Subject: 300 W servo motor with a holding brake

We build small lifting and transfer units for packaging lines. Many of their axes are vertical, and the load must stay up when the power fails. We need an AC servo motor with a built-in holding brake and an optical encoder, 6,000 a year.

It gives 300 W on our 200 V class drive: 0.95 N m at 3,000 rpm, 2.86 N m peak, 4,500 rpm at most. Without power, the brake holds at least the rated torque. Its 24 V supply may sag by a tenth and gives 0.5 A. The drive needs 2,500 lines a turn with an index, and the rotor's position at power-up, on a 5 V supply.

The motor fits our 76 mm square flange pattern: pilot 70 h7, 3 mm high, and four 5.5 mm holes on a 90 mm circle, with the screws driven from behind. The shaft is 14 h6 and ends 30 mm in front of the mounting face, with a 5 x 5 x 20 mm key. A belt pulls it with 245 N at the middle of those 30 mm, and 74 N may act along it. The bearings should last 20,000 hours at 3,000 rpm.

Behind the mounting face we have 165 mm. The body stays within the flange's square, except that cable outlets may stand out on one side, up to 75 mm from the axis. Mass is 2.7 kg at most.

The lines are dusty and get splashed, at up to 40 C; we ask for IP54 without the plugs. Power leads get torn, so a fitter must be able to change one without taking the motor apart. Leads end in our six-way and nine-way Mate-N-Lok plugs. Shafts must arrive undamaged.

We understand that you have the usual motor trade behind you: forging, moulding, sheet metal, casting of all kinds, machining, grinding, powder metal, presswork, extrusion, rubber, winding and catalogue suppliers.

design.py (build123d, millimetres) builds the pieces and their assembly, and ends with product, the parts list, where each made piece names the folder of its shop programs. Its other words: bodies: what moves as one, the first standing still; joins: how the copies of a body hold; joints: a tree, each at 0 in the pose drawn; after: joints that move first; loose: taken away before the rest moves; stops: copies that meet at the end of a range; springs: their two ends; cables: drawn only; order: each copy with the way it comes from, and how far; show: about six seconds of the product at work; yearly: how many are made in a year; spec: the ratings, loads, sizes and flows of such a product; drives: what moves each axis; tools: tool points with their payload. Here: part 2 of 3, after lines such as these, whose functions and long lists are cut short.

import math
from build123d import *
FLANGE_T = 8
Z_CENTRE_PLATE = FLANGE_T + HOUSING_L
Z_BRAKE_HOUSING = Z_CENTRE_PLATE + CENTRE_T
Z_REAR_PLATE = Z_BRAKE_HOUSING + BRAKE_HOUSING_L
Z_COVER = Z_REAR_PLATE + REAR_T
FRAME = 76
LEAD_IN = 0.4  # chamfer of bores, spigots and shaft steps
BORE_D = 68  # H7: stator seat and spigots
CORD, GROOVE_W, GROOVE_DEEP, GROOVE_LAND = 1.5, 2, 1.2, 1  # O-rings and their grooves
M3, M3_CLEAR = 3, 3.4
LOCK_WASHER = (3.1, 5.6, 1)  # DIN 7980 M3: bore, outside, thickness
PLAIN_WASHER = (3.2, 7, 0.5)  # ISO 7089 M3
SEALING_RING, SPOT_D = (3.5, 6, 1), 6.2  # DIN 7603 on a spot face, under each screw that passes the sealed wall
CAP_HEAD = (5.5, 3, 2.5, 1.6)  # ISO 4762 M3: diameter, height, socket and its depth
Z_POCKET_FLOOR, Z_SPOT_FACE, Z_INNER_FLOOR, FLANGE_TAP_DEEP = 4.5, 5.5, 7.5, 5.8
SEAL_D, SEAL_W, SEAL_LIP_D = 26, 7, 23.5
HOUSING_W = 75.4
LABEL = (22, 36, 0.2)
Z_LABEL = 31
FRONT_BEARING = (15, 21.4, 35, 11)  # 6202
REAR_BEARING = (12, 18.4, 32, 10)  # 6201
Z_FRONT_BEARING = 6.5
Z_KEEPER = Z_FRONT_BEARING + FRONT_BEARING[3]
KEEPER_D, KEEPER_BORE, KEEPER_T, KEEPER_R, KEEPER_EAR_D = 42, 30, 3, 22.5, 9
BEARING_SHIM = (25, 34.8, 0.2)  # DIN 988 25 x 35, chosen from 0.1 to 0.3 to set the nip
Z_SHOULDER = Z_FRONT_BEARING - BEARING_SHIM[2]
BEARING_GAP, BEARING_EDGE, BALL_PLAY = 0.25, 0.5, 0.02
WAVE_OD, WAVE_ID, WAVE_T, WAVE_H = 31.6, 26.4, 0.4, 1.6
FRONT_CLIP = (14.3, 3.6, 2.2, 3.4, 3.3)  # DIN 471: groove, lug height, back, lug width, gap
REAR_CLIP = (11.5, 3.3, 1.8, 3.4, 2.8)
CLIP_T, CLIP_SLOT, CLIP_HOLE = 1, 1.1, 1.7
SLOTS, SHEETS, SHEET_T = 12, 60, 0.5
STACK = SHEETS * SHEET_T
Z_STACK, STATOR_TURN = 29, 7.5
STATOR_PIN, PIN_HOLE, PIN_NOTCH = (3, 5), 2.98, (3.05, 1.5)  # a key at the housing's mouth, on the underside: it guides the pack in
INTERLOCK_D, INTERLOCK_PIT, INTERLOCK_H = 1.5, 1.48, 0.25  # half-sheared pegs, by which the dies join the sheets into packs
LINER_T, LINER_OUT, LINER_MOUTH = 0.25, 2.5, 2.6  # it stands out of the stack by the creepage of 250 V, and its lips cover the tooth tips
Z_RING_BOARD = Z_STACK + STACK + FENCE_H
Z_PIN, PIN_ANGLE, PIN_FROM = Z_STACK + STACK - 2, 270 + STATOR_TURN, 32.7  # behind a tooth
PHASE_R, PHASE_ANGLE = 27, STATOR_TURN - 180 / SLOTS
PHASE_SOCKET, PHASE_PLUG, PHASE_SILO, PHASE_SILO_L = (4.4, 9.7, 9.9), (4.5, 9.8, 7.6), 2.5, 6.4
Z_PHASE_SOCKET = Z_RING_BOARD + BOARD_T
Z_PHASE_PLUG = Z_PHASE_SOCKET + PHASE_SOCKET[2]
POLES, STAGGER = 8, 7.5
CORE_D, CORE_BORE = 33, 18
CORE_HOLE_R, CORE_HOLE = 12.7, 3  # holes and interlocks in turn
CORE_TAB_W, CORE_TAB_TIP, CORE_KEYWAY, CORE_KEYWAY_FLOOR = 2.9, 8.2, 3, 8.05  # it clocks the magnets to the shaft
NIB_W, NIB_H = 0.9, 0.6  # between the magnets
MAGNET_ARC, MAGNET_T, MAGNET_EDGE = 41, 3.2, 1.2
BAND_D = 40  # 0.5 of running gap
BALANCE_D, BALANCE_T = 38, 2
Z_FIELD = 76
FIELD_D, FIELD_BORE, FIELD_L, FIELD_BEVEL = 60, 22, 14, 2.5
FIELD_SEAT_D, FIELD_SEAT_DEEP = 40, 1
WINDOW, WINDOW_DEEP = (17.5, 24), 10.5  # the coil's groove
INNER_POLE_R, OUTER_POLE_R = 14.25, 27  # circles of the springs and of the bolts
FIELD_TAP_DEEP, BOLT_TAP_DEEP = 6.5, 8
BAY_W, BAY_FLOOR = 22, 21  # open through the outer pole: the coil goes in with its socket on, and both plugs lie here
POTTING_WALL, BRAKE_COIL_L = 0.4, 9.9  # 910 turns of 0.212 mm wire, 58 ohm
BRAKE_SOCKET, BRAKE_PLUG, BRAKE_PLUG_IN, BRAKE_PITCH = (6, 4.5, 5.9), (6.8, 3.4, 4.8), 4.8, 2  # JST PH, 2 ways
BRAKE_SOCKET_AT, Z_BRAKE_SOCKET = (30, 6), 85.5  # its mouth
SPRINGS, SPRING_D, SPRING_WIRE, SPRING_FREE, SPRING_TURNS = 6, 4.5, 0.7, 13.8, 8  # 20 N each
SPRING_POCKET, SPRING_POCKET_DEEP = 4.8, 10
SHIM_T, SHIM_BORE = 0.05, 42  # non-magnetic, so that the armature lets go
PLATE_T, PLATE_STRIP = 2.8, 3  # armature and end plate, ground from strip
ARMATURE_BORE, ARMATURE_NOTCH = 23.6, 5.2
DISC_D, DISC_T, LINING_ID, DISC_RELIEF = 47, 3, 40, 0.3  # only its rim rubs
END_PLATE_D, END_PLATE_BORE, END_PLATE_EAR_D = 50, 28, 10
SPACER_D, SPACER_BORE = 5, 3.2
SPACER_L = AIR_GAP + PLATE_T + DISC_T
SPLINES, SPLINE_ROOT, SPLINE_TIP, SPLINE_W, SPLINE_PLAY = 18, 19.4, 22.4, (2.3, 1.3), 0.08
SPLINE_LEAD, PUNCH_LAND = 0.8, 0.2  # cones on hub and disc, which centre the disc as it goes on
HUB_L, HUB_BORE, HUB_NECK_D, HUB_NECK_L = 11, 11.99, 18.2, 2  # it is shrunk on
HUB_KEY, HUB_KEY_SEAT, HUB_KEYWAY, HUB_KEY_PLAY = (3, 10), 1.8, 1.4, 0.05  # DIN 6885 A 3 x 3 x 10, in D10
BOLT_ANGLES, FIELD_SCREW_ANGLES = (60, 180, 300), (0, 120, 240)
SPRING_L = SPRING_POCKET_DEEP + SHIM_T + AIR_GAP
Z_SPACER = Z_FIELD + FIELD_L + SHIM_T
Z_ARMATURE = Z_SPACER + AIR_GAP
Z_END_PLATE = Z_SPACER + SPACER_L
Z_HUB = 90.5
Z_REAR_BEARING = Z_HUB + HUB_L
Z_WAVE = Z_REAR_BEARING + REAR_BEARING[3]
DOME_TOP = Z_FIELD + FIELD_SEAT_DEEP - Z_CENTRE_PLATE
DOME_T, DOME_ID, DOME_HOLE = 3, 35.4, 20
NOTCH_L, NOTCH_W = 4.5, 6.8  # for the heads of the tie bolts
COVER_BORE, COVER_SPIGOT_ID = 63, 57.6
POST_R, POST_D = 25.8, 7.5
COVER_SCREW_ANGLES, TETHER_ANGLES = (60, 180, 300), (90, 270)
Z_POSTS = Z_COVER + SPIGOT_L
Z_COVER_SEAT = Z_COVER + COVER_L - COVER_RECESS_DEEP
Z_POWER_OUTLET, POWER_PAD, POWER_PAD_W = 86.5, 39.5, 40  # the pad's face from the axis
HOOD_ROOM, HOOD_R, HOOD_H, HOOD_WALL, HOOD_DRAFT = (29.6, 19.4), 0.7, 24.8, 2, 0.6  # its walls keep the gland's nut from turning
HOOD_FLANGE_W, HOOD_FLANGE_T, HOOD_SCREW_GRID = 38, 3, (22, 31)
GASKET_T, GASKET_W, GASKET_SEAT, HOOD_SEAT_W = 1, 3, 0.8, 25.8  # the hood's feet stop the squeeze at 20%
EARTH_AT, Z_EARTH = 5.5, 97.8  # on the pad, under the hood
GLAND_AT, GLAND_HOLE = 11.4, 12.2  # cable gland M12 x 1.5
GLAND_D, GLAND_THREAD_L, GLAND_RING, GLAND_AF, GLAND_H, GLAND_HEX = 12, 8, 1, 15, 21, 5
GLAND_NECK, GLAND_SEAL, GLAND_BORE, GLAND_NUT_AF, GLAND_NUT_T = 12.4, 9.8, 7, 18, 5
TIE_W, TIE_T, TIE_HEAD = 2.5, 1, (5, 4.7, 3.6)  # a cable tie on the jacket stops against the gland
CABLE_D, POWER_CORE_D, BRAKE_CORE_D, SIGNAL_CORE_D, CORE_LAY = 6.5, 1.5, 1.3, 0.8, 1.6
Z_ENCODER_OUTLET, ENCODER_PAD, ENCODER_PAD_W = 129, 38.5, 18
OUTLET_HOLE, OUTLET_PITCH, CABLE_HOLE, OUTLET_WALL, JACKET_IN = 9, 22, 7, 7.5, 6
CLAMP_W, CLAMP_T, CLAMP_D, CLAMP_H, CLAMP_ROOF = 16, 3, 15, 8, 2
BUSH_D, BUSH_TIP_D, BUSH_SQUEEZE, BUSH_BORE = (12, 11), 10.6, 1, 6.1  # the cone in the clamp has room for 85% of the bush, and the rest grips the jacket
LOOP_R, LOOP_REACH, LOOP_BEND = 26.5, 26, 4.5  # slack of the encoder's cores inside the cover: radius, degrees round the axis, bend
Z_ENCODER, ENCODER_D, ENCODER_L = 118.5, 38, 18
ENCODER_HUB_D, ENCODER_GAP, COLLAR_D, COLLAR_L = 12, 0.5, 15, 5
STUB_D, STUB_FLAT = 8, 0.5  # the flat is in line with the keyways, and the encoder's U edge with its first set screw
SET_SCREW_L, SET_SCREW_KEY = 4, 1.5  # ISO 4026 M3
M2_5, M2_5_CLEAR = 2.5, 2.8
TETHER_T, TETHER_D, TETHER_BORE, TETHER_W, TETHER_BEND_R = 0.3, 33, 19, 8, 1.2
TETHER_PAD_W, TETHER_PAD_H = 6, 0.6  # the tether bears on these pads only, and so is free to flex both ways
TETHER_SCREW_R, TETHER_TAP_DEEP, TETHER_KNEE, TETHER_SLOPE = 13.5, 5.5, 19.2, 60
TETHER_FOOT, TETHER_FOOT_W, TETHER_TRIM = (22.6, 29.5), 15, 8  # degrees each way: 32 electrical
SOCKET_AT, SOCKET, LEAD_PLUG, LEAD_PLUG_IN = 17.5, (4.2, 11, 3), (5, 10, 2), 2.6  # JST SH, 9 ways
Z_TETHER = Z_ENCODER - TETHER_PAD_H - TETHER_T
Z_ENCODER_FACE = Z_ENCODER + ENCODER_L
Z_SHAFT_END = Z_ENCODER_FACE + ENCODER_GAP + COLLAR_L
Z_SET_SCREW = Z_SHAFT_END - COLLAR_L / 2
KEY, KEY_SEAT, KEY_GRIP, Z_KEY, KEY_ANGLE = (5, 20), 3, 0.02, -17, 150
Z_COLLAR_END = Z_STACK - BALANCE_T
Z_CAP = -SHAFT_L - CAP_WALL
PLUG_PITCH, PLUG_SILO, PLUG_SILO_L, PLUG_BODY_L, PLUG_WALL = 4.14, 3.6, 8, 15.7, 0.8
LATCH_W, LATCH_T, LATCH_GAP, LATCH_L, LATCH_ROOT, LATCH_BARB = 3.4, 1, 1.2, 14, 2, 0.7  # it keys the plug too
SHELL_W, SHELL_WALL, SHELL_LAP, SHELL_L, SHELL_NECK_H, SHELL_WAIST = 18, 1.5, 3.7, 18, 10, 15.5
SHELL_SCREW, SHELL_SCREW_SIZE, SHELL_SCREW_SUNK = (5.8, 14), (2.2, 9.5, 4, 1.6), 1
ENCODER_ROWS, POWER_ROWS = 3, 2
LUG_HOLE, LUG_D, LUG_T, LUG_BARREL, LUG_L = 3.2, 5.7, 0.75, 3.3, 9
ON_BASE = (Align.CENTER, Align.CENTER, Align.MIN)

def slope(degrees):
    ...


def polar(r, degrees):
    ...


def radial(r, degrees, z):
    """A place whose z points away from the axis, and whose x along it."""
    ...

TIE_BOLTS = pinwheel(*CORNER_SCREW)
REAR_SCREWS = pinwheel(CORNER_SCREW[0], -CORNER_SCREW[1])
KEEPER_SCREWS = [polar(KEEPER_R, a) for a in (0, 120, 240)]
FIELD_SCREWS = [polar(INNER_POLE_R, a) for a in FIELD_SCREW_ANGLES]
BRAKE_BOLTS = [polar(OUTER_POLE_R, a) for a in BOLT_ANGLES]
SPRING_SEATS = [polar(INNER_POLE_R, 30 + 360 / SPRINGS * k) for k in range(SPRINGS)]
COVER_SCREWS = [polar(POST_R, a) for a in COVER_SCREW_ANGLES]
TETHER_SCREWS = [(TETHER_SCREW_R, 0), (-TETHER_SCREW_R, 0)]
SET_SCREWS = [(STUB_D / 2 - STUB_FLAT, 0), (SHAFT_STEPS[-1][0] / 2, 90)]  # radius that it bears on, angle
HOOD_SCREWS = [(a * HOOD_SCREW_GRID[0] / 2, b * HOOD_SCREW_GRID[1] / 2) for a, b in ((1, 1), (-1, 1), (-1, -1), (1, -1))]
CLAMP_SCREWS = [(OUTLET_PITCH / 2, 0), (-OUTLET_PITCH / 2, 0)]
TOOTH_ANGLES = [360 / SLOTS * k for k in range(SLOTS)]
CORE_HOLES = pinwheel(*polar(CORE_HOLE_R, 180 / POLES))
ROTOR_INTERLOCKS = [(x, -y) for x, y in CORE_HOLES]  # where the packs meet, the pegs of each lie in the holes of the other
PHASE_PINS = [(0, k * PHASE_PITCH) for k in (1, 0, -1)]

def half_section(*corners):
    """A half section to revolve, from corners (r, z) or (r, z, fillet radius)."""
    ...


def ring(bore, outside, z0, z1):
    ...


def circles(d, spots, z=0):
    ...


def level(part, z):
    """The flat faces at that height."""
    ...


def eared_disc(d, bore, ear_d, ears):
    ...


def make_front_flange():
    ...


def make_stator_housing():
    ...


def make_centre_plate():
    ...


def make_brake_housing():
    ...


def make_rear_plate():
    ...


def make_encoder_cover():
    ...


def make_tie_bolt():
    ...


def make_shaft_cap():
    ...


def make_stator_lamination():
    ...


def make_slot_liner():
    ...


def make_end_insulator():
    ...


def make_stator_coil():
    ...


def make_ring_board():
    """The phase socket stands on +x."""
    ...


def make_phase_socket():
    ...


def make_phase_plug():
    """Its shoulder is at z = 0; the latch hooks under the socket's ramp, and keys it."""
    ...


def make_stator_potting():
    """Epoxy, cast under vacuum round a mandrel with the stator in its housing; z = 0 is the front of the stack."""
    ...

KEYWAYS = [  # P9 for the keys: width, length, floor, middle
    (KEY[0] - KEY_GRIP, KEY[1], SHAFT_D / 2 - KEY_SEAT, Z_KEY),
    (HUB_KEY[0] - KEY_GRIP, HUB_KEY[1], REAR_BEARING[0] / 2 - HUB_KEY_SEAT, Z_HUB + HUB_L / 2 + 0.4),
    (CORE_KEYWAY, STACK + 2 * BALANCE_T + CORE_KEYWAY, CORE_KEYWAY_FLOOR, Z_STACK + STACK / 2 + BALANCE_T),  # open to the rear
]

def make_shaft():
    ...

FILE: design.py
def rotor_outline():
    """A pole lies half the stagger beside +x, so that a pack which is turned over stands the whole stagger off the other."""
    with BuildSketch() as outline:
        Circle(CORE_D / 2)
        with PolarLocations(CORE_D / 2, POLES, 180 / POLES - STAGGER / 2):
            Rectangle(2 * NIB_H, NIB_W)
    return outline.sketch


def rotor_bore():
    with BuildSketch() as bore:
        Circle(CORE_BORE / 2)
        with Locations((CORE_TAB_TIP, 0)):
            RectangleRounded(CORE_TAB_W, CORE_TAB_W, 0.25, align=(Align.MIN, Align.CENTER), mode=Mode.SUBTRACT)
    return bore.sketch


def make_rotor_lamination():
    with BuildPart() as sheet:
        with BuildSketch():
            add(rotor_outline())
            add([rotor_bore(), circles(CORE_HOLE, CORE_HOLES)], mode=Mode.SUBTRACT)
        extrude(amount=SHEET_T)
        extrude(circles(INTERLOCK_D, ROTOR_INTERLOCKS, SHEET_T), INTERLOCK_H)
        extrude(circles(INTERLOCK_PIT, ROTOR_INTERLOCKS), INTERLOCK_H, mode=Mode.SUBTRACT)
    return sheet.part


def magnet_section():
    seat, half = CORE_D / 2 + 0.02, MAGNET_ARC / 2
    with BuildSketch() as section:
        with BuildLine():
            under = ThreePointArc(polar(seat, -half), (seat, 0), polar(seat, half))
            crown = ThreePointArc(polar(seat + MAGNET_EDGE, -half), (CORE_D / 2 + MAGNET_T, 0), polar(seat + MAGNET_EDGE, half))
            Line(under @ 0, crown @ 0)
            Line(under @ 1, crown @ 1)
        make_face()
    return section.sketch


def make_magnet():
    with BuildPart() as magnet:
        extrude(magnet_section(), STACK / 2)
    return magnet.part


def make_rotor_band():
    """Glass tape whose resin fills the valleys between the magnets; it is turned to size when cured."""
    with BuildPart() as band:
        for row in (0, 1):
            with BuildSketch(Plane.XY.offset(row * STACK / 2)):
                Circle(BAND_D / 2)
                Circle(CORE_D / 2 + MAGNET_EDGE - 0.2, mode=Mode.SUBTRACT)
                with PolarLocations(0, POLES, row * STAGGER):
                    add(magnet_section(), mode=Mode.SUBTRACT)
            extrude(amount=STACK / 2)
    return band.part


def make_balancing_plate():
    with BuildPart() as plate:
        revolve(ring(CORE_BORE, BALANCE_D, 0, BALANCE_T), Axis.Z)
    return plate.part


def keeper_outline():
    return eared_disc(KEEPER_D, KEEPER_BORE, KEEPER_EAR_D, KEEPER_SCREWS)


def make_bearing_keeper():
    with BuildPart() as keeper:
        extrude(keeper_outline(), KEEPER_T)
        extrude(circles(M3, KEEPER_SCREWS), KEEPER_T, mode=Mode.SUBTRACT)
    return keeper.part


# ---------------------------------------------------------------- brake
def field_core_outline():
    r, bore, seat = FIELD_D / 2, FIELD_BORE / 2, FIELD_SEAT_D / 2
    return [(bore, FIELD_SEAT_DEEP), (seat, FIELD_SEAT_DEEP), (seat, 0.3), (seat + 0.3, 0), (r - FIELD_BEVEL, 0), (r, FIELD_BEVEL), (r, FIELD_L - 0.3), (r - 0.3, FIELD_L), (bore, FIELD_L)]


def bay():
    with BuildSketch() as outline:
        with Locations((BAY_FLOOR, 0)):
            Rectangle(FIELD_D / 2, BAY_W, align=(Align.MIN, Align.CENTER))
    return outline.sketch


def notched_disc():
    """What shim and armature are cut from: it is notched over the field core's bay."""
    with BuildSketch() as disc:
        Circle(FIELD_D / 2)
        add(bay(), mode=Mode.SUBTRACT)
        Circle(WINDOW[1])
        fillet([v for v in disc.vertices() if abs(abs(v.Y) - BAY_W / 2) < 0.01], 1.5)
    return disc.sketch


def make_field_core():
    with BuildPart() as core:
        revolve(half_section(*field_core_outline()), Axis.Z)
        revolve(ring(2 * WINDOW[0], 2 * WINDOW[1], FIELD_L - WINDOW_DEEP, FIELD_L), Axis.Z, mode=Mode.SUBTRACT)
        extrude(circles(SPRING_POCKET, SPRING_SEATS, FIELD_L), -SPRING_POCKET_DEEP, mode=Mode.SUBTRACT)
        extrude(circles(M3, BRAKE_BOLTS, FIELD_L), -BOLT_TAP_DEEP, mode=Mode.SUBTRACT)
        extrude(circles(M3, FIELD_SCREWS, FIELD_SEAT_DEEP), FIELD_TAP_DEEP, mode=Mode.SUBTRACT)
        extrude(bay(), FIELD_L, mode=Mode.SUBTRACT)
    return core.part


def make_brake_coil():
    floor, (x, y) = FIELD_L - WINDOW_DEEP, BRAKE_SOCKET_AT
    with BuildPart() as coil:
        revolve(ring(2 * (WINDOW[0] + POTTING_WALL), 2 * (WINDOW[1] - POTTING_WALL), floor, floor + BRAKE_COIL_L), Axis.Z)
        with BuildSketch(Plane.YZ.offset(x - BRAKE_SOCKET[0])):  # its ends, wrapped round the socket's pins
            with Locations((y, Z_BRAKE_SOCKET - Z_FIELD)):
                with GridLocations(0, BRAKE_PITCH, 1, 2):
                    Circle(0.45)
        extrude(amount=-3)
    return coil.part


def make_brake_potting():
    floor, top, (x, y) = FIELD_L - WINDOW_DEEP, FIELD_L - 0.3, BRAKE_SOCKET_AT
    with BuildPart() as resin:
        revolve(ring(2 * WINDOW[0], 2 * WINDOW[1], floor, top), Axis.Z)
        with Locations((BAY_FLOOR, y, floor)):  # a boss holds the socket
            Box(x - BRAKE_SOCKET[0] + 1.5 - BAY_FLOOR, BRAKE_SOCKET[1] + 2, top - floor, align=(Align.MIN, Align.CENTER, Align.MIN))
        with Locations((x, y, Z_BRAKE_SOCKET - Z_FIELD)):
            Box(*BRAKE_SOCKET, align=(Align.MAX, Align.CENTER, Align.CENTER), mode=Mode.SUBTRACT)
        add(make_brake_coil(), mode=Mode.SUBTRACT)
    return resin.part


def make_brake_spring():
    """The envelope of its coils, as fitted."""
    with BuildPart() as spring:
        revolve(ring(SPRING_D - 2 * SPRING_WIRE, SPRING_D, 0, SPRING_L), Axis.Z)
    return spring.part


def make_brake_shim():
    with BuildPart() as shim:
        extrude(notched_disc(), SHIM_T)
        extrude(circles(SHIM_BORE, [(0, 0)]), SHIM_T, mode=Mode.SUBTRACT)
        extrude(circles(M3_CLEAR, BRAKE_BOLTS), SHIM_T, mode=Mode.SUBTRACT)
    return shim.part


def armature_outline():
    with BuildSketch() as outline:
        add(notched_disc())
        with PolarLocations(OUTER_POLE_R + ARMATURE_NOTCH / 2, 3, BOLT_ANGLES[0]):  # it slides on the spacers
            SlotCenterToCenter(ARMATURE_NOTCH, ARMATURE_NOTCH, mode=Mode.SUBTRACT)
        fillet([v for v in outline.vertices() if math.hypot(v.X, v.Y) > FIELD_D / 2 - 0.01 and v.X < BAY_FLOOR], 1.5)
        Circle(ARMATURE_BORE / 2, mode=Mode.SUBTRACT)
    return outline.sketch


def make_armature():
    with BuildPart() as armature:
        extrude(armature_outline(), PLATE_T)
    return armature.part


def end_plate_outline():
    return eared_disc(END_PLATE_D, END_PLATE_BORE, END_PLATE_EAR_D, BRAKE_BOLTS)


def make_end_plate():
    with BuildPart() as plate:
        extrude(end_plate_outline(), PLATE_T)
        extrude(circles(M3_CLEAR, BRAKE_BOLTS), PLATE_T, mode=Mode.SUBTRACT)
    return plate.part


def make_brake_spacer():
    with BuildPart() as spacer:
        revolve(ring(SPACER_BORE, SPACER_D, 0, SPACER_L), Axis.Z)
    return spacer.part


def spline_outline(play=0):
    root, tip = SPLINE_ROOT / 2 + play, SPLINE_TIP / 2 + play
    foot, head = (math.degrees((w / 2 + play / 2) / r) for w, r in zip(SPLINE_W, (root, tip)))
    with BuildSketch() as outline:
        Polygon(*[polar(r, 360 / SPLINES * k + a) for k in range(SPLINES) for r, a in ((root, -foot), (tip, -head), (tip, head), (root, foot))], align=None)
    return outline.sketch


def friction_disc_moulding(stock):
    r, rim, web = DISC_D / 2, LINING_ID / 2, LINING_ID / 2 - DISC_RELIEF
    low, high = DISC_RELIEF, DISC_T - DISC_RELIEF
    with BuildPart() as disc:
        revolve(half_section((0, low), (web, low), (rim + stock, -stock), (r - (DISC_T + stock) * slope(1), -stock), (r, DISC_T + stock), (rim + stock, DISC_T + stock), (web, high), (0, high)), Axis.Z)
        extrude(spline_outline(SPLINE_PLAY), DISC_T, mode=Mode.SUBTRACT)
        tips, mouth, deep = SPLINE_ROOT / 2, SPLINE_ROOT / 2 + SPLINE_LEAD, SPLINE_LEAD / 2
        revolve(half_section((0, low), (mouth, low), (tips, low + deep), (tips, high - deep), (mouth, high), (0, high)), Axis.Z, mode=Mode.SUBTRACT)
    return disc.part


def make_friction_disc():
    return friction_disc_moulding(0)


def hub_bore(d=HUB_BORE):
    with BuildSketch() as bore:
        Circle(d / 2)
        Rectangle(REAR_BEARING[0] / 2 + HUB_KEYWAY, HUB_KEY[0] + HUB_KEY_PLAY, align=(Align.MIN, Align.CENTER))
    return bore.sketch


def hub_section(stock=0):
    """Half section of the hub; stock: what is ground off its bore and ends. The neck bears on the rear bearing's inner ring."""
    bore, tip, step = HUB_BORE / 2, SPLINE_TIP / 2, HUB_L - HUB_NECK_L
    return half_section((0, LEAD_IN), (bore + PUNCH_LAND, LEAD_IN), (bore + PUNCH_LAND + LEAD_IN + stock, -stock), (tip + 1, -stock), (tip + 1, step - SPLINE_LEAD), (tip - PUNCH_LAND, step - SPLINE_LEAD),
                        (SPLINE_ROOT / 2 + PUNCH_LAND, step), (HUB_NECK_D / 2, step), (HUB_NECK_D / 2, HUB_L + stock), (0, HUB_L + stock))


def make_brake_hub():
    with BuildPart() as hub:
        extrude(spline_outline(), HUB_L)
        revolve(hub_section(), Axis.Z, mode=Mode.INTERSECT)
        extrude(hub_bore(), HUB_L, mode=Mode.SUBTRACT)
    return hub.part


# ---------------------------------------------------------------- encoder
def make_encoder_body():
    r, bore = ENCODER_D / 2, ENCODER_HUB_D / 2 + 0.05
    with BuildPart() as body:
        revolve(half_section((bore, 0), (r, 0, 0.5), (r, ENCODER_L, 0.5), (bore, ENCODER_L)), Axis.Z)
        with Locations(*TETHER_SCREWS):
            Box(TETHER_PAD_W, TETHER_PAD_W, TETHER_PAD_H, align=(Align.CENTER, Align.CENTER, Align.MAX))
        extrude(circles(M2_5, TETHER_SCREWS, -TETHER_PAD_H), TETHER_TAP_DEEP, mode=Mode.SUBTRACT)
    return body.part


def make_encoder_hub():
    bore, r, collar, start, end = STUB_D / 2, ENCODER_HUB_D / 2, COLLAR_D / 2, ENCODER_L + ENCODER_GAP, Z_SHAFT_END - Z_ENCODER
    with BuildPart() as hub:
        revolve(half_section((bore + LEAD_IN, 0), (r, 0), (r, start), (collar, start), (collar, end), (bore, end), (bore, LEAD_IN)), Axis.Z)
        with Locations(*[radial(0, angle, Z_SET_SCREW - Z_ENCODER) for _, angle in SET_SCREWS]):
            Cylinder(M3 / 2, COLLAR_D, align=ON_BASE, mode=Mode.SUBTRACT)
    return hub.part


def tether_leg():
    """Drop from the ring to the feet, length of the straight between the two bends, and where the foot begins."""
    drop, r, angle = Z_TETHER - Z_POSTS, TETHER_BEND_R + TETHER_T / 2, math.radians(TETHER_SLOPE)
    straight = (drop - 2 * r * (1 - math.cos(angle))) / math.sin(angle)
    return drop, straight, TETHER_KNEE + 2 * r * math.sin(angle) + straight * math.cos(angle)


def tether_outline(longer=0):
    """longer: by so much the flat blank's legs are longer."""
    heel, toe = (y + longer for y in TETHER_FOOT)
    with BuildSketch() as outline:
        Circle(TETHER_D / 2)
        Rectangle(TETHER_W, heel + toe)
        with GridLocations(0, heel + toe, 1, 2):
            RectangleRounded(TETHER_FOOT_W, toe - heel, 2)
        fillet([v for v in outline.vertices() if abs(math.hypot(v.X, v.Y) - TETHER_D / 2) < 0.01 and abs(v.Y) > 0.01], 2)
        fillet([v for v in outline.vertices() if abs(abs(v.Y) - heel) + abs(abs(v.X) - TETHER_W / 2) < 0.01], 0.5)
    return outline.sketch


def tether_slots(longer=0):
    """They trim the encoder's phase to the winding."""
    with BuildSketch() as pair:
        with PolarLocations(longer, 2, TETHER_ANGLES[0]):
            SlotArc(Edge.make_circle(POST_R, start_angle=-TETHER_TRIM, end_angle=TETHER_TRIM), M3_CLEAR)
    return pair.sketch


def make_tether():
    drop, _, foot = tether_leg()
    setback = (TETHER_BEND_R + TETHER_T / 2) * slope(TETHER_SLOPE / 2)
    half = [(TETHER_KNEE + setback, TETHER_T / 2), (foot - setback, TETHER_T / 2 - drop), (TETHER_FOOT[1] + 1, TETHER_T / 2 - drop)]
    with BuildPart() as tether:
        with BuildSketch(Plane.YZ):
            with BuildLine():
                FilletPolyline(*[(-y, z) for y, z in half[::-1]], *half, radius=TETHER_BEND_R + TETHER_T / 2)
                offset(amount=TETHER_T / 2)
            make_face()
        extrude(amount=TETHER_D, both=True)
        extrude(tether_outline(), 2 * drop, both=True, mode=Mode.INTERSECT)
        with BuildSketch():
            Circle(TETHER_BORE / 2)
            add([circles(M2_5_CLEAR, TETHER_SCREWS), tether_slots()])
        extrude(amount=2 * drop, both=True, mode=Mode.SUBTRACT)
    return tether.part


# ---------------------------------------------------------------- outlets, plugs, label
def hood_outline(beyond):
    """The outline of the hood's room, so much larger all round."""
    with BuildSketch() as outline:
        RectangleRounded(*(size + 2 * beyond for size in HOOD_ROOM), HOOD_R + beyond)
    return outline.sketch


def hood_room():
    with BuildPart() as room:
        extrude(hood_outline(0), HOOD_H - HOOD_WALL, taper=HOOD_DRAFT)
        fillet(room.edges().group_by(Axis.Z)[-1], HOOD_R / 2)
    return room.part


def gland_core():
    """What the mould's slide takes out of the hood's front wall."""
    with BuildPart() as core:
        with BuildSketch(Plane.YZ.offset(1 - HOOD_ROOM[0] / 2)):
            with Locations((0, GLAND_AT)):
                Circle(GLAND_HOLE / 2)
        extrude(amount=-2 * HOOD_WALL, taper=-HOOD_DRAFT)
    return core.part


def make_outlet_hood():
    length = HOOD_ROOM[0] + 2 * GASKET_W
    with BuildPart() as hood:
        extrude(hood_outline(HOOD_WALL), HOOD_H, taper=HOOD_DRAFT)
        fillet(hood.edges().group_by(Axis.Z)[-1], HOOD_WALL + HOOD_R / 2)
        with BuildSketch():
            RectangleRounded(length, HOOD_FLANGE_W, 3)
        extrude(amount=HOOD_FLANGE_T, taper=1)
        fillet(level(hood, HOOD_FLANGE_T)[0].inner_wires()[0].edges(), 0.5)
        add([hood_room(), gland_core()], mode=Mode.SUBTRACT)
        Box(length, HOOD_SEAT_W, GASKET_SEAT, align=ON_BASE, mode=Mode.SUBTRACT)  # the gasket lies between two feet
        extrude(circles(M3_CLEAR, HOOD_SCREWS), HOOD_FLANGE_T, mode=Mode.SUBTRACT)
    return hood.part


def make_hood_gasket():
    with BuildPart() as gasket:
        extrude(hood_outline(GASKET_W), GASKET_T)
        extrude(hood_outline(0), GASKET_T, mode=Mode.SUBTRACT)
    return gasket.part


def make_outlet_clamp():
    seat = CLAMP_H - CLAMP_ROOF
    with BuildPart() as clamp:
        with BuildSketch():
            RectangleRounded(OUTLET_PITCH + 8, CLAMP_W, 4)
        extrude(amount=CLAMP_T, taper=1)
        revolve(half_section((0, 0), (CLAMP_D / 2, 0), (CLAMP_D / 2 - 0.4, CLAMP_H, 1), (0, CLAMP_H)), Axis.Z)
        revolve(half_section((0, 0), (BUSH_D[0] / 2, 0), (BUSH_D[1] / 2, seat), (CABLE_HOLE / 2, seat), (CABLE_HOLE / 2 + 0.3, CLAMP_H), (0, CLAMP_H)), Axis.Z, mode=Mode.SUBTRACT)
        extrude(circles(M3_CLEAR, CLAMP_SCREWS), CLAMP_T, mode=Mode.SUBTRACT)
    return clamp.part


def make_outlet_bush():
    high = CLAMP_H - CLAMP_ROOF + BUSH_SQUEEZE  # the clamp presses it short, and so onto the cable
    with BuildPart() as bush:
        nose = [(BUSH_BORE / 2, -OUTLET_WALL), (OUTLET_HOLE / 2 - 0.1, -OUTLET_WALL), (OUTLET_HOLE / 2, 0)]  # it fills the hole in the wall
        revolve(half_section(*nose, (BUSH_D[0] / 2, 0), (BUSH_TIP_D / 2, high), (BUSH_BORE / 2, high)), Axis.Z)
    return bush.part


def plug_housing(columns, rows):
    with BuildPart() as plug:
        with BuildSketch(Plane.XY.offset(PLUG_SILO_L)):
            RectangleRounded(columns * PLUG_PITCH + 2 * PLUG_WALL, rows * PLUG_PITCH + 2 * PLUG_WALL, 0.6)
        extrude(amount=PLUG_BODY_L)
        with BuildSketch():
            with GridLocations(PLUG_PITCH, PLUG_PITCH, columns, rows):
                RectangleRounded(PLUG_SILO, PLUG_SILO, 0.5)
                Circle(PLUG_SILO / 3, mode=Mode.SUBTRACT)
        extrude(amount=PLUG_SILO_L)
        side = columns * PLUG_PITCH / 2 + PLUG_WALL
        arm, tip, root = side + LATCH_GAP, PLUG_SILO_L / 2, PLUG_SILO_L / 2 + LATCH_L
        extrude(half_section((arm + LATCH_T, tip), (arm + LATCH_T, root, LATCH_T), (side, root), (side, root - LATCH_ROOT), (arm, root - LATCH_ROOT), (arm, tip + 2.5), (arm - LATCH_BARB, tip + 2.2),
                             (arm + LATCH_T / 2, tip)), LATCH_W / 2, both=True)
    return plug.part


def make_encoder_plug():
    return plug_housing(3, ENCODER_ROWS)


def make_power_plug():
    return plug_housing(3, POWER_ROWS)


def plug_shell(rows):
    """One half of a plug's strain relief; its screw is sunk on +x and bites in the other half."""
    wide, high = (count * PLUG_PITCH + 2 * PLUG_WALL for count in (3, rows))
    w, h, neck = SHELL_W / 2, high / 2 + SHELL_WALL, SHELL_NECK_H / 2
    x, z = SHELL_SCREW
    d, _, head, _ = SHELL_SCREW_SIZE
    with BuildPart() as shell:
        with BuildSketch(Plane.XZ) as plan:
            half = [(w, 0), (w, SHELL_LAP + 1), (SHELL_WAIST / 2, SHELL_L / 2), (w, z - 1.5), (w, SHELL_L)]
            Polygon(*half, *[(-a, b) for a, b in half[::-1]], align=None)
            fillet(plan.vertices().group_by(Axis.Y)[-1], 3)
        extrude(amount=-h)
        with BuildSketch(Plane.YZ):
            Polygon((0, 0), (h, 0), (h, SHELL_LAP + 1), (neck, z - 2.5), (neck, SHELL_L), (0, SHELL_L), align=None)
        extrude(amount=w, both=True, mode=Mode.INTERSECT)
        Box(wide, high, SHELL_LAP, align=ON_BASE, mode=Mode.SUBTRACT)
        Cylinder(CABLE_D / 2, SHELL_L, align=ON_BASE, mode=Mode.SUBTRACT)
        with BuildSketch(Plane.XZ):
            with Locations((x, z), (-x, z)):
                Circle(d / 2 + 0.1)
        extrude(amount=-h, mode=Mode.SUBTRACT)
        with BuildSketch(Plane.XZ.offset(SHELL_SCREW_SUNK - neck)):
            with Locations((x, z)):
                Circle(head / 2 + 0.1)
        extrude(amount=-h, mode=Mode.SUBTRACT)
    return shell.part


def make_label():
    with BuildPart() as label:
        with BuildSketch():
            RectangleRounded(LABEL[0], LABEL[1], 1.5)
        extrude(amount=LABEL[2])
    return label.part


# ---------------------------------------------------------------- standard parts
def cap_screw(length):
    """ISO 4762, M3."""
    head, high, socket, deep = CAP_HEAD
    with BuildPart() as screw:
        revolve(half_section((0, -length), (M3 / 2 - 0.35, -length), (M3 / 2, 0.35 - length), (M3 / 2, 0), (head / 2, 0), (head / 2, high - 0.3), (head / 2 - 0.25, high), (0, high)), Axis.Z)
        with BuildSketch(Plane.XY.offset(high)):
            RegularPolygon(socket / 2, 6, major_radius=False)
        extrude(amount=-deep, mode=Mode.SUBTRACT)
    return screw.part


def button_screw(d, length):
    """ISO 7380."""
    head, high, socket = {M2_5: (4.7, 1.4, 1.5), M3: (5.7, 1.65, 2)}[d]
    with BuildPart() as screw:
        revolve(half_section((0, -length), (0.38 * d, -length), (d / 2, 0.12 * d - length), (d / 2, 0), (head / 2, 0), (head / 2, high / 2, high / 2), (0.23 * head, high), (0, high)), Axis.Z)
        with BuildSketch(Plane.XY.offset(high)):
            RegularPolygon(socket / 2, 6, major_radius=False)
        extrude(amount=-0.65 * high, mode=Mode.SUBTRACT)
    return screw.part


def pan_screw(d, length, head=5.6, high=2.4):
    """ISO 7045, cross recess."""
    with BuildPart() as screw:
        revolve(half_section((0, -length), (0.38 * d, -length), (d / 2, 0.12 * d - length), (d / 2, 0), (head / 2, 0), (head / 2, high, 0.55 * high), (0, high)), Axis.Z)
        with BuildSketch(Plane.XY.offset(high)):
            with PolarLocations(0, 2, angular_range=180):
                Rectangle(head / 2, d / 5)
        extrude(amount=-0.6 * high, mode=Mode.SUBTRACT)
    return screw.part


def make_set_screw():
    """ISO 4026, M3."""
    r = M3 / 2
    with BuildPart() as screw:
        revolve(half_section((0, -SET_SCREW_L), (r - 0.35, -SET_SCREW_L), (r, 0.35 - SET_SCREW_L), (r, 0), (0, 0)), Axis.Z)
        with BuildSketch():
            RegularPolygon(SET_SCREW_KEY / 2, 6, major_radius=False)
        extrude(amount=-SET_SCREW_KEY, mode=Mode.SUBTRACT)
    return screw.part


def ball_row(bearing, play=0):
    bore, _, outside, width = bearing
    with BuildSketch(Plane.XZ) as row:
        with Locations(((bore + outside) / 4, width / 2)):
            Circle(0.15 * (outside - bore) + play)
    return row.sketch


def inner_ring(bearing):
    bore, land, _, width = bearing
    with BuildPart() as inner:
        revolve(half_section((bore / 2, 0, BEARING_EDGE), (land / 2, 0), (land / 2, width), (bore / 2, width, BEARING_EDGE)), Axis.Z)
        revolve(ball_row(bearing, BALL_PLAY), Axis.Z, mode=Mode.SUBTRACT)
    return inner.part


def outer_ring(bearing):
    """With its balls and seals."""
    _, land, outside, width = bearing
    with BuildPart() as outer:
        revolve(half_section((land / 2 + BEARING_GAP, 0), (outside / 2, 0, BEARING_EDGE), (outside / 2, width, BEARING_EDGE), (land / 2 + BEARING_GAP, width)), Axis.Z)
        revolve(ball_row(bearing), Axis.Z)
    return outer.part


def circlip(groove, lug, back, wide, gap):
    inner, across = groove / 2, (gap + wide) / 2
    with BuildPart() as clip:
        with BuildSketch():
            with Locations((0, 0.2 * back)):
                Circle(inner + 0.8 * back)
            with Locations((-across, -0.6 * inner), (across, -0.6 * inner)):
                Rectangle(wide, inner + lug, align=(Align.CENTER, Align.MAX))
            Circle(inner + lug, mode=Mode.INTERSECT)
            Circle(inner, mode=Mode.SUBTRACT)
            Rectangle(gap, inner + 2 * lug, align=(Align.CENTER, Align.MAX), mode=Mode.SUBTRACT)
            down = math.sqrt((inner + lug - CLIP_HOLE) ** 2 - across**2)
            add(circles(CLIP_HOLE, [(-across, -down), (across, -down)]), mode=Mode.SUBTRACT)
        extrude(amount=CLIP_T)
    return clip.part


def parallel_key(width, length):
    with BuildPart() as key:
        with BuildSketch():
            SlotOverall(length, width)
        extrude(amount=width)
        chamfer(key.edges().group_by(Axis.Z)[0] + key.edges().group_by(Axis.Z)[-1], 0.06 * width)
    return key.part


def flat_ring(bore, outside, thick):
    with BuildPart() as washer:
        revolve(ring(bore, outside, 0, thick), Axis.Z)
    return washer.part


def make_stator_pin():
    """ISO 2338."""
    d, length = STATOR_PIN
    with BuildPart() as pin:
        Cylinder(d / 2, length, align=ON_BASE)
        chamfer(pin.edges().filter_by(GeomType.CIRCLE), 0.1 * d)
    return pin.part


def o_ring(bore):
    """Drawn round; fitted, it is squeezed 20% and fills three quarters of its groove."""
    with BuildPart() as seal:
        Torus((bore + CORD) / 2, CORD / 2)
    return seal.part


def make_wave_washer():
    wave = (WAVE_H - WAVE_T) / 2
    rim = lambda d: Edge.make_spline([(*polar(d / 2, a), wave + wave * math.cos(math.radians(3 * a))) for a in range(0, 360, 10)], periodic=True)
    with BuildPart() as washer:
        extrude(Face.make_surface_from_curves(rim(WAVE_ID), rim(WAVE_OD)), amount=WAVE_T, dir=(0, 0, 1))
    return washer.part


def make_shaft_seal():
    r, w = FRONT_BEARING[0] / 2, SEAL_W
    room = SEAL_D / 2 - r
    case = [(0.93, 0), (1, 0.1), (1, 0.9), (0.93, 1), (0.76, 1), (0.72, 0.95), (0.72, 0.28)]
    lip = [(0.3, 0.28), (0.25, 0.42), (0.3, 0.56), (0.4, 0.6), (0.4, 0.72), (0.3, 0.76), (0.36, 0.8), (0.36, 0.88), (0.3, 0.95), (0.23, 0.95), (0, 0.72), (0.2, 0.28), (0.22, 0)]
    with BuildPart() as seal:
        revolve(half_section(*[(r + a * room, b * w) for a, b in case], *[(r + a * w, b * w) for a, b in lip]), Axis.Z)
    return seal.part


def make_lock_washer():
    bore, outside, thick = LOCK_WASHER
    with BuildPart() as washer:
        revolve(ring(bore, outside, 0, thick), Axis.Z, 350)
    return washer.part


def jst_socket(size, plug, deep):
    """Its mouth is at the origin and looks to +x."""
    with BuildPart() as socket:
        Box(*size, align=(Align.MAX, Align.CENTER, Align.CENTER))
        Box(deep, plug[1] + 0.1, plug[2] + 0.1, align=(Align.MAX, Align.CENTER, Align.CENTER), mode=Mode.SUBTRACT)
    return socket.part


def jst_plug(size, deep):
    """As it sits in a socket whose mouth is at the origin."""
    with BuildPart() as plug:
        with Locations((-deep, 0)):
            Box(*size, align=(Align.MIN, Align.CENTER, Align.CENTER))
    return plug.part


def hexagon(flats, z, high):
    with BuildPart() as nut:
        with Locations((0, 0, z)):
            Cylinder(0.578 * flats, high, align=ON_BASE)
        chamfer(nut.faces().sort_by(Axis.Z)[-1].edges(), 0.05 * flats)
        with BuildSketch(Plane.XY.offset(z)):
            RegularPolygon(flats / 2, 6, major_radius=False)
        extrude(amount=high, mode=Mode.INTERSECT)
    return nut.part

def make_gland_body():
    """The outer face of the wall is z = 0."""
    r, bore, neck, top, end = GLAND_D / 2, GLAND_BORE / 2 + 0.4, GLAND_NECK / 2, 0.66 * GLAND_H, GLAND_RING - GLAND_THREAD_L
    with BuildPart() as body:
        add(hexagon(GLAND_AF, GLAND_RING, GLAND_HEX - GLAND_RING))
        revolve(half_section((0, end), (r - 0.7, end), (r, end + 0.7), (r, GLAND_RING + 0.5), (neck, GLAND_RING + 0.5), (neck, top), (0, top)), Axis.Z)
        revolve(half_section((0, end), (bore, end), (bore, GLAND_HEX), (GLAND_SEAL / 2, GLAND_HEX), (GLAND_SEAL / 2, top), (0, top)), Axis.Z, mode=Mode.SUBTRACT)
    return body.part


def make_gland_seal():
    bore, r = GLAND_BORE / 2, GLAND_SEAL / 2 - 0.05
    with BuildPart() as seal:
        revolve(half_section((bore, GLAND_HEX), (r, GLAND_HEX), (r, 0.7 * GLAND_H), (bore + 0.6, 0.93 * GLAND_H), (bore, 0.93 * GLAND_H)), Axis.Z)
        revolve(ring(GLAND_HOLE, GLAND_AF, 0, GLAND_RING), Axis.Z)
    return seal.part


def make_gland_dome():
    low, mouth, r, neck = GLAND_HEX + 1, GLAND_BORE / 2 + 0.7, 0.48 * GLAND_AF, GLAND_NECK / 2 + 0.05
    with BuildPart() as nut:
        add(hexagon(GLAND_AF, low, 0.64 * GLAND_H - low))
        with BuildSketch(Plane.XZ):
            with BuildLine():
                Polyline((0, low), (r, low), (r, 0.7 * GLAND_H))
                RadiusArc((r, 0.7 * GLAND_H), (mouth + 0.5, GLAND_H), -0.42 * GLAND_AF)
                Polyline((mouth + 0.5, GLAND_H), (0, GLAND_H), (0, low))
            make_face()
        revolve(axis=Axis.Z)
        revolve(half_section((0, low), (neck, low), (neck, 0.67 * GLAND_H), (GLAND_SEAL / 2, 0.7 * GLAND_H + 0.1), (mouth, 0.93 * GLAND_H), (mouth, GLAND_H), (0, GLAND_H)), Axis.Z, mode=Mode.SUBTRACT)
    return nut.part


def make_gland_locknut():
    with BuildPart() as nut:
        add(hexagon(GLAND_NUT_AF, HOOD_WALL, GLAND_NUT_T), rotation=(180, 0, 0))
        Cylinder(GLAND_D / 2 + 0.05, GLAND_H, mode=Mode.SUBTRACT)
    return nut.part


def make_cable_tie():
    """Drawn tight round a cable along y, its tail cut flush."""
    r, out = CABLE_D / 2, CABLE_D / 2 + TIE_T
    with BuildPart() as tie:
        with Locations((-r - TIE_T / 2, 0, -r - TIE_HEAD[2] / 2)):
            Box(*TIE_HEAD)
        fillet(tie.edges().filter_by(Axis.Z), TIE_T)
        with BuildSketch(Plane.XZ):
            Circle(out)
            Rectangle(out, out, align=Align.MAX)
            Circle(r, mode=Mode.SUBTRACT)
            Rectangle(r, r, align=Align.MAX, mode=Mode.SUBTRACT)
        extrude(amount=TIE_W / 2, both=True)
    return tie.part


def make_earth_lug():
    with BuildPart() as lug:
        with BuildSketch():
            Circle(LUG_D / 2)
            Rectangle(LUG_L / 2 + 0.3, 0.85 * LUG_BARREL, align=(Align.MIN, Align.CENTER))
            Circle(LUG_HOLE / 2, mode=Mode.SUBTRACT)
        extrude(amount=LUG_T)
        with BuildSketch(Plane.YZ.offset(LUG_L)):
            with Locations((0, LUG_BARREL / 2)):
                Circle(LUG_BARREL / 2)
                Circle(LUG_BARREL / 2 - LUG_T, mode=Mode.SUBTRACT)
        extrude(amount=-LUG_L / 2 - 0.3)
    return lug.part


# ---------------------------------------------------------------- places
# The motor lies on its side with the mounting face at x = 0 and the shaft toward -x.
HEIGHT = FRAME / 2
MOTOR = Location(Plane(origin=(0, 0, HEIGHT), x_dir=(0, 1, 0), z_dir=(1, 0, 0)))
REAR, FRONT, CABLE_SIDE, UP = [1, 0, 0], [-1, 0, 0], [0, 1, 0], [0, 0, 1]
OVER = Rot(180, 0, 0)


def at(z, spot=(0, 0), turn=0):
    return MOTOR * Pos(*spot, z) * Rot(0, 0, turn)


def keyway(floor, z):
    return MOTOR * radial(floor, KEY_ANGLE, z)


def world(x, y, z):
    return [z, x, y + HEIGHT]


def outward(degrees):
    return [0, *polar(1, degrees)]


HOOD = MOTOR * radial(POWER_PAD, 0, Z_POWER_OUTLET)
GLAND = HOOD * Pos(GLAND_AT * slope(HOOD_DRAFT) - HOOD_ROOM[0] / 2 - HOOD_WALL, 0, GLAND_AT) * Rot(0, HOOD_DRAFT - 90, 0)  # the lead leaves toward the front
GLAND_END = GLAND_RING - GLAND_THREAD_L
EARTH = MOTOR * radial(POWER_PAD, 0, Z_EARTH) * Pos(0, -EARTH_AT, 0) * Rot(0, 0, 90)
OUTLET = MOTOR * radial(ENCODER_PAD, 0, Z_ENCODER_OUTLET)
CLAMPED = [*(HOOD * Pos(*spot, HOOD_FLANGE_T) for spot in HOOD_SCREWS), *(OUTLET * Pos(*spot, CLAMP_T) for spot in CLAMP_SCREWS)]
PHASE_SPOT = polar(PHASE_R, PHASE_ANGLE)
FIRST_POLE = KEY_ANGLE - STAGGER / 2
MAGNETS = [(Z_STACK + row * STACK / 2, FIRST_POLE + row * STAGGER + 360 / POLES * k) for row in (0, 1) for k in range(POLES)]
ROTOR_PLACES = [at(Z_STACK + k * SHEET_T, turn=KEY_ANGLE) * (Pos(0, 0, SHEET_T) * OVER if k >= SHEETS / 2 else Pos()) for k in range(SHEETS)]
O_RING_AT = GROOVE_LAND + GROOVE_W / 2
LABEL_PLACE = MOTOR * Pos(0, HOUSING_W / 2, Z_LABEL) * Rot(-90, 0, 0)
ENCODER_PLUG = Plane(Pos(-15, 88, 58.5) * Rot(0, 0, 24) * Rot(0, 9, 0) * Rot(8, 0, 0) * Location(Plane.YZ))
POWER_PLUG = Plane(origin=(190, 112, PLUG_PITCH + PLUG_WALL + SHELL_WALL), x_dir=(0, -1, 0), z_dir=(-1, 0, 0))
PLUG_L = PLUG_SILO_L + PLUG_BODY_L
SHELLS, POWER_SHELLS = ([Location(plug) * Pos(0, 0, PLUG_L - SHELL_LAP) * Rot(0, 0, turn) for turn in (0, 180)] for plug in (ENCODER_PLUG, POWER_PLUG))
IN_SHELL = Pos(SHELL_SCREW[0], SHELL_NECK_H / 2 - SHELL_SCREW_SUNK, SHELL_SCREW[1]) * Rot(-90, 0, 0)
Z_LEAD_PLUG = Z_ENCODER_FACE + SOCKET[2] / 2

if __name__ == "__main__":
    stator_sheet, rotor_sheet, liner, insulator, coil = make_stator_lamination(), make_rotor_lamination(), make_slot_liner(), make_end_insulator(), make_stator_coil()
    magnet, balance, spring, spacer = make_magnet(), make_balancing_plate(), make_brake_spring(), make_brake_spacer()
    shell, power_shell, body_seal = plug_shell(ENCODER_ROWS), plug_shell(POWER_ROWS), o_ring(BORE_D - 2 * CORD)
    cap_8, cap_16, pan_6, pan_8, set_screw = cap_screw(8), cap_screw(16), pan_screw(M3, 6), pan_screw(M3, 8), make_set_screw()
    cover_screw, tether_screw, sealing_ring, plain_washer = button_screw(M3, 35), button_screw(M2_5, 5), flat_ring(*SEALING_RING), flat_ring(*PLAIN_WASHER)
    tie_bolt, lock_washer, shell_screw = make_tie_bolt(), make_lock_washer(), pan_screw(*SHELL_SCREW_SIZE)
    assembly = Compound(children=[
        at(0) * make_front_flange(),  # Front flange-1
        at(FLANGE_T) * make_stator_housing(),  # Stator housing-1
        at(Z_CENTRE_PLATE) * make_centre_plate(),  # Centre plate-1
        at(Z_BRAKE_HOUSING) * make_brake_housing(),  # Brake housing-1
        at(Z_REAR_PLATE) * make_rear_plate(),  # Rear plate-1
        at(Z_COVER) * make_encoder_cover(),  # Encoder cover-1
        *[at(Z_REAR_PLATE - NOTCH_L, spot) * tie_bolt for spot in TIE_BOLTS],  # Tie bolt
        *[place * lock_washer for place in (*(at(Z_COVER, spot) for spot in REAR_SCREWS), EARTH * Pos(0, 0, LUG_T))],  # Lock washer
        *[at(Z_COVER + LOCK_WASHER[2], spot) * cap_16 for spot in REAR_SCREWS],  # Rear screw
        *[at(Z_COVER_SEAT + SEALING_RING[2], spot) * cover_screw for spot in COVER_SCREWS],  # Cover screw
        *[at(z, spot) * sealing_ring for z, spots in ((Z_SPOT_FACE - SEALING_RING[2], KEEPER_SCREWS), (Z_COVER_SEAT, COVER_SCREWS)) for spot in spots],  # Sealing ring
        *[at(z) * body_seal for z in (FLANGE_T + O_RING_AT, Z_CENTRE_PLATE - O_RING_AT, Z_BRAKE_HOUSING + O_RING_AT, Z_REAR_PLATE - O_RING_AT)],  # Body O-ring
        at(Z_COVER + O_RING_AT) * o_ring(COVER_BORE - 2 * CORD),  # Cover O-ring-1
        at(Z_POCKET_FLOOR - SEAL_W) * make_shaft_seal(),  # Shaft seal-1
        LABEL_PLACE * make_label(),  # Label-1
        *[at(Z_STACK + k * SHEET_T, turn=STATOR_TURN) * stator_sheet for k in range(SHEETS)],  # Stator lamination
        *[at(Z_STACK - LINER_OUT, turn=STATOR_TURN + a + 180 / SLOTS) * liner for a in TOOTH_ANGLES],  # Slot liner
        at(Z_STACK, turn=STATOR_TURN) * OVER * insulator,  # End insulator-1
        at(Z_STACK + STACK, turn=STATOR_TURN) * insulator,  # End insulator-2
        *[at(Z_STACK + STACK / 2, turn=STATOR_TURN + a) * coil for a in TOOTH_ANGLES],  # Stator coil
        at(Z_RING_BOARD, turn=PHASE_ANGLE) * make_ring_board(),  # Ring board-1
        at(Z_PHASE_SOCKET, PHASE_SPOT, PHASE_ANGLE) * make_phase_socket(),  # Phase socket-1
        at(Z_STACK, turn=STATOR_TURN) * make_stator_potting(),  # Stator potting-1
        MOTOR * radial(PIN_FROM, PIN_ANGLE, Z_PIN) * make_stator_pin(),  # Stator pin-1
        at(0, turn=KEY_ANGLE) * make_shaft(),  # Shaft-1
        *[place * rotor_sheet for place in ROTOR_PLACES],  # Rotor lamination
        *[at(z, turn=a) * magnet for z, a in MAGNETS],  # Magnet
        at(Z_STACK, turn=FIRST_POLE) * make_rotor_band(),  # Rotor band-1
        *[at(z) * balance for z in (Z_COLLAR_END, Z_STACK + STACK)],  # Balancing plate
        at(Z_FRONT_BEARING) * inner_ring(FRONT_BEARING),  # Front bearing inner-1
        at(Z_FRONT_BEARING) * outer_ring(FRONT_BEARING),  # Front bearing outer-1
        at(Z_SHOULDER) * flat_ring(*BEARING_SHIM),  # Bearing shim-1
        at(Z_KEEPER) * make_bearing_keeper(),  # Bearing keeper-1
        *[at(Z_SPOT_FACE - SEALING_RING[2], spot) * OVER * cap_16 for spot in KEEPER_SCREWS],  # Keeper screw
        at(Z_FRONT_BEARING - CLIP_T) * circlip(*FRONT_CLIP),  # Front circlip-1
        at(Z_REAR_BEARING) * inner_ring(REAR_BEARING),  # Rear bearing inner-1
        at(Z_REAR_BEARING) * outer_ring(REAR_BEARING),  # Rear bearing outer-1
        at(Z_WAVE) * circlip(*REAR_CLIP),  # Rear circlip-1
        at(Z_WAVE) * make_wave_washer(),  # Wave washer-1
        keyway(*KEYWAYS[0][2:]) * parallel_key(*KEY),  # Output key-1
        at(Z_CAP, turn=KEY_ANGLE) * make_shaft_cap(),  # Shaft cap-1
        at(Z_FIELD) * make_field_core(),  # Field core-1
        at(Z_FIELD) * make_brake_coil(),  # Brake coil-1
        at(Z_BRAKE_SOCKET, BRAKE_SOCKET_AT) * jst_socket(BRAKE_SOCKET, BRAKE_PLUG, BRAKE_PLUG_IN),  # Brake socket-1
        at(Z_FIELD) * make_brake_potting(),  # Brake potting-1
        *[at(Z_CENTRE_PLATE + DOME_TOP - DOME_T, spot) * OVER * cap_8 for spot in FIELD_SCREWS],  # Field screw
        *[at(Z_FIELD + FIELD_L - SPRING_POCKET_DEEP, spot) * spring for spot in SPRING_SEATS],  # Brake spring
        at(Z_FIELD + FIELD_L) * make_brake_shim(),  # Brake shim-1
        at(Z_ARMATURE) * make_armature(),  # Armature-1
        at(Z_ARMATURE + PLATE_T, turn=KEY_ANGLE) * make_friction_disc(),  # Friction disc-1
        *[at(Z_SPACER, spot) * spacer for spot in BRAKE_BOLTS],  # Brake spacer
        at(Z_END_PLATE) * make_end_plate(),  # End plate-1
        *[at(Z_END_PLATE + PLATE_T, spot) * cap_16 for spot in BRAKE_BOLTS],  # Brake bolt
        at(Z_HUB, turn=KEY_ANGLE) * make_brake_hub(),  # Brake hub-1
        keyway(*KEYWAYS[1][2:]) * parallel_key(*HUB_KEY),  # Hub key-1
        at(Z_ENCODER) * make_encoder_body(),  # Encoder body-1
        at(Z_ENCODER, turn=KEY_ANGLE) * make_encoder_hub(),  # Encoder hub-1
        *[MOTOR * radial(r + SET_SCREW_L, KEY_ANGLE + angle, Z_SET_SCREW) * set_screw for r, angle in SET_SCREWS],  # Set screw
        at(Z_LEAD_PLUG, (SOCKET_AT, 0)) * jst_socket(SOCKET, LEAD_PLUG, LEAD_PLUG_IN),  # Board socket-1
        at(Z_LEAD_PLUG, (SOCKET_AT, 0)) * jst_plug(LEAD_PLUG, LEAD_PLUG_IN),  # Lead plug-1
        at(Z_TETHER) * make_tether(),  # Tether-1
        *[at(Z_TETHER, spot) * OVER * tether_screw for spot in TETHER_SCREWS],  # Tether screw
        *[at(Z_POSTS + TETHER_T, polar(POST_R, a)) * pan_6 for a in TETHER_ANGLES],  # Foot screw
        at(Z_PHASE_PLUG, PHASE_SPOT, PHASE_ANGLE) * make_phase_plug(),  # Phase plug-1
        at(Z_BRAKE_SOCKET, BRAKE_SOCKET_AT) * jst_plug(BRAKE_PLUG, BRAKE_PLUG_IN),  # Brake plug-1
        EARTH * make_earth_lug(),  # Earth lug-1
        EARTH * Pos(0, 0, LUG_T + LOCK_WASHER[2]) * pan_8,  # Earth screw-1
        HOOD * make_hood_gasket(),  # Hood gasket-1
        HOOD * make_outlet_hood(),  # Outlet hood-1
        GLAND * Rot(0, 0, 30) * make_gland_body(),  # Gland body-1
        GLAND * make_gland_seal(),  # Gland seal-1
        GLAND * make_gland_dome(),  # Gland dome-1
        GLAND * make_gland_locknut(),  # Gland locknut-1
        GLAND * Pos(0, 0, GLAND_END - TIE_HEAD[1] / 2) * Rot(0, 0, -90) * Rot(90, 0, 0) * make_cable_tie(),  # Cable tie-1
        OUTLET * make_outlet_bush(),  # Outlet bush-1
        OUTLET * make_outlet_clamp(),  # Outlet clamp-1
        *[place * plain_washer for place in CLAMPED],  # Clamp washer
        *[place * Pos(0, 0, PLAIN_WASHER[2]) * pan_8 for place in CLAMPED],  # Clamp screw
        Location(ENCODER_PLUG) * make_encoder_plug(),  # Encoder plug-1
        *[place * shell for place in SHELLS],  # Plug shell
        *[place * IN_SHELL * shell_screw for place in SHELLS],  # Shell screw
        Location(POWER_PLUG) * make_power_plug(),  # Power plug-1
        *[place * power_shell for place in POWER_SHELLS],  # Power shell
        *[place * IN_SHELL * shell_screw for place in POWER_SHELLS],  # Power shell screw
    ])


# ---------------------------------------------------------------- product
def copies(name, count):
    return [f"{name}-{k + 1}" for k in range(count)]


def made(name, material, finish, **more):
    return {name: {"folder": name.lower().replace(" ", "_"), "material": material, "finish": finish, **more}}


def bought(name, what, material=None, finish=None, grams=None, **more):
    given = {"bought": what, "material": material, "finish": finish, "grams": grams, **more}
    return {name: {key: value for key, value in given.items() if value is not None}}


def put(names, way=None, travel=20):
    names = [names] if isinstance(names, str) else names
    return {"put": names, "from": way, "travel": travel} if way else {"put": names}


def in_place(names, how):
    return {"put": [names] if isinstance(names, str) else names, "in_place": how}


def with_washers(screws, washers, way, travel):
    """Each screw goes in with its washer on it."""
    under = [-v for v in way]
    groups = [{"group": f"{screw} with washer", "steps": [put(screw), put(washer, under, travel)]} for screw, washer in zip(screws, washers)]
    return [*groups, *(put(f"@{group['group']}", way, travel) for group in groups)]


def pack(name, sheets):
    """Sheets that the die stacks and interlocks."""
    return {"group": name, "steps": [put(sheets[0]), *(put(sheet, REAR, 5) for sheet in sheets[1:])]}


def lead(d, finish, points, start=None, end=None):
    """A cable through points of the frame; at each it heads along the mean of its two chords."""
    points = [Vector(*p) for p in points]
    chords = [(b - a).normalized() for a, b in zip(points, points[1:])]
    ways = [Vector(*start) if start else chords[0], *(a + b for a, b in zip(chords, chords[1:])), Vector(*end) if end else chords[-1]]
    return {"d": d, "finish": finish, "through": [["frame", list(p), list(way.normalized())] for p, way in zip(points, ways)]}


def round_the_axis(*points):
    """Points (r, degrees, z) of the motor, in the product's frame."""
    return [world(*polar(r, a), z) for r, a, z in points]


def power_core(k, d, colour, points, end):
    """One of the six cores of the power lead, from the end of its jacket through points of the motor."""
    start = Plane(GLAND).from_local_coords((*polar(CORE_LAY, -60 * k), JACKET_END))
    return lead(d, f"{colour} plastic", [start, *(world(*p) for p in points)], REAR, end)


def phase_core(k, colour):
    """Round two bends, through the hatch and into the back of its plug."""
    pin, back = Vector(PHASE_R, PHASE_PINS[k][1]).rotate(Axis.Z, PHASE_ANGLE), Z_PHASE_PLUG + PHASE_PLUG[2]
    x, y = polar(CORE_LAY, 60 * (k + 3))
    x, z, aside = x + POWER_PAD + GLAND_AT, back + CORE_BEND, pin.Y - y
    out, up = polar(CORE_BEND, 45)
    points = [(x, y + aside / 4, back), (x - CORE_BEND + out, y + aside / 2, back + up), (x - CORE_BEND, y + 3 * aside / 4, z), (pin.X + CORE_BEND, pin.Y, z), (pin.X + CORE_BEND - out, pin.Y, back + up), (pin.X, pin.Y, back)]
    return power_core(k + 3, POWER_CORE_D, colour, points, FRONT)


def brake_core(k):
    back, y, z = BRAKE_SOCKET_AT[0] - BRAKE_PLUG_IN + BRAKE_PLUG[0], BRAKE_SOCKET_AT[1], Z_BRAKE_SOCKET + (0.5 - k) * BRAKE_PITCH
    x = POWER_PAD + GLAND_AT + polar(CORE_LAY, 60 * (k + 1))[0]
    points = [(x - 1.6, y / 2, z + 1.4), (x - 6, y - 1, z + 3), ((x - 6 + back) / 2, y, z + 1.4), (back, y, z)]
    return power_core(k + 1, BRAKE_CORE_D, "yellow", points, [0, -1, 0])


def signal_core(k):
    """From the board's plug round a loop to the outlet. The loop lets the cover be drawn off until a hand reaches the plug."""
    y, across, over = k - 4, k // 3 - 1, k % 3 - 1
    r, bend, low = LOOP_R - across, LOOP_BEND + over, Z_ENCODER_OUTLET - over
    turn = [(r, LOOP_REACH + math.degrees(polar(bend, a)[1] / r), Z_ENCODER_OUTLET + LOOP_BEND + polar(bend, a)[0]) for a in range(0, 181, 45)]
    points = [world(SOCKET_AT - LEAD_PLUG_IN + LEAD_PLUG[0], y, Z_LEAD_PLUG), world(r - 1.6, y + 2.2, Z_LEAD_PLUG + over), *round_the_axis(*turn, (r + 0.4, 11, low)),
              world(ENCODER_JACKET, -across, low)]
    return lead(SIGNAL_CORE_D, f"{SIGNAL_COLOURS[k]} plastic", points, CABLE_SIDE, CABLE_SIDE)


SIGNAL_COLOURS = ["red", "black", "blue", "light blue", "green", "light green", "yellow", "orange", "grey"]  # 5 V, 0 V, pairs A, B and Z, screen
POWER_COIL = [
    (40, 52.5, 35), (28, 57.5, 24), (11, 66.5, 11.5), (-2.5, 80, 12), (-13, 92.5, 21.5), (-13, 104.5, 40), (-9, 113, 52), (2, 123, 60), (18, 129, 66), (35, 131, 66), (51, 129, 60.5), (63, 122, 52),
    (69, 111, 41), (71, 98, 29.5), (66, 83, 12), (50, 70, 4.5), (26, 65, 3.5), (7, 66, 4.5), (-5, 72, 10.5), (-13.5, 83, 22), (-18.5, 96, 36), (-18, 110, 48), (-11, 122, 59), (3, 132, 66),
    (21, 138, 68), (40, 140, 65), (59, 139, 58),
]
SLEEVED = [(76, 136, 50.5), (92, 131, 37), (106, 125, 24.5), (119, 119, 14), (135, 114, 7.5)]
ENCODER_BIGHT = [(130, 70, 34), (124, 98, 17), (103, 114, 17), (84, 122, 26), (66, 121, 35), (43, 113.5, 45.5)]
JACKET_END, ENCODER_JACKET, CORE_BEND = GLAND_END - TIE_HEAD[1], ENCODER_PAD - JACKET_IN, 5.5
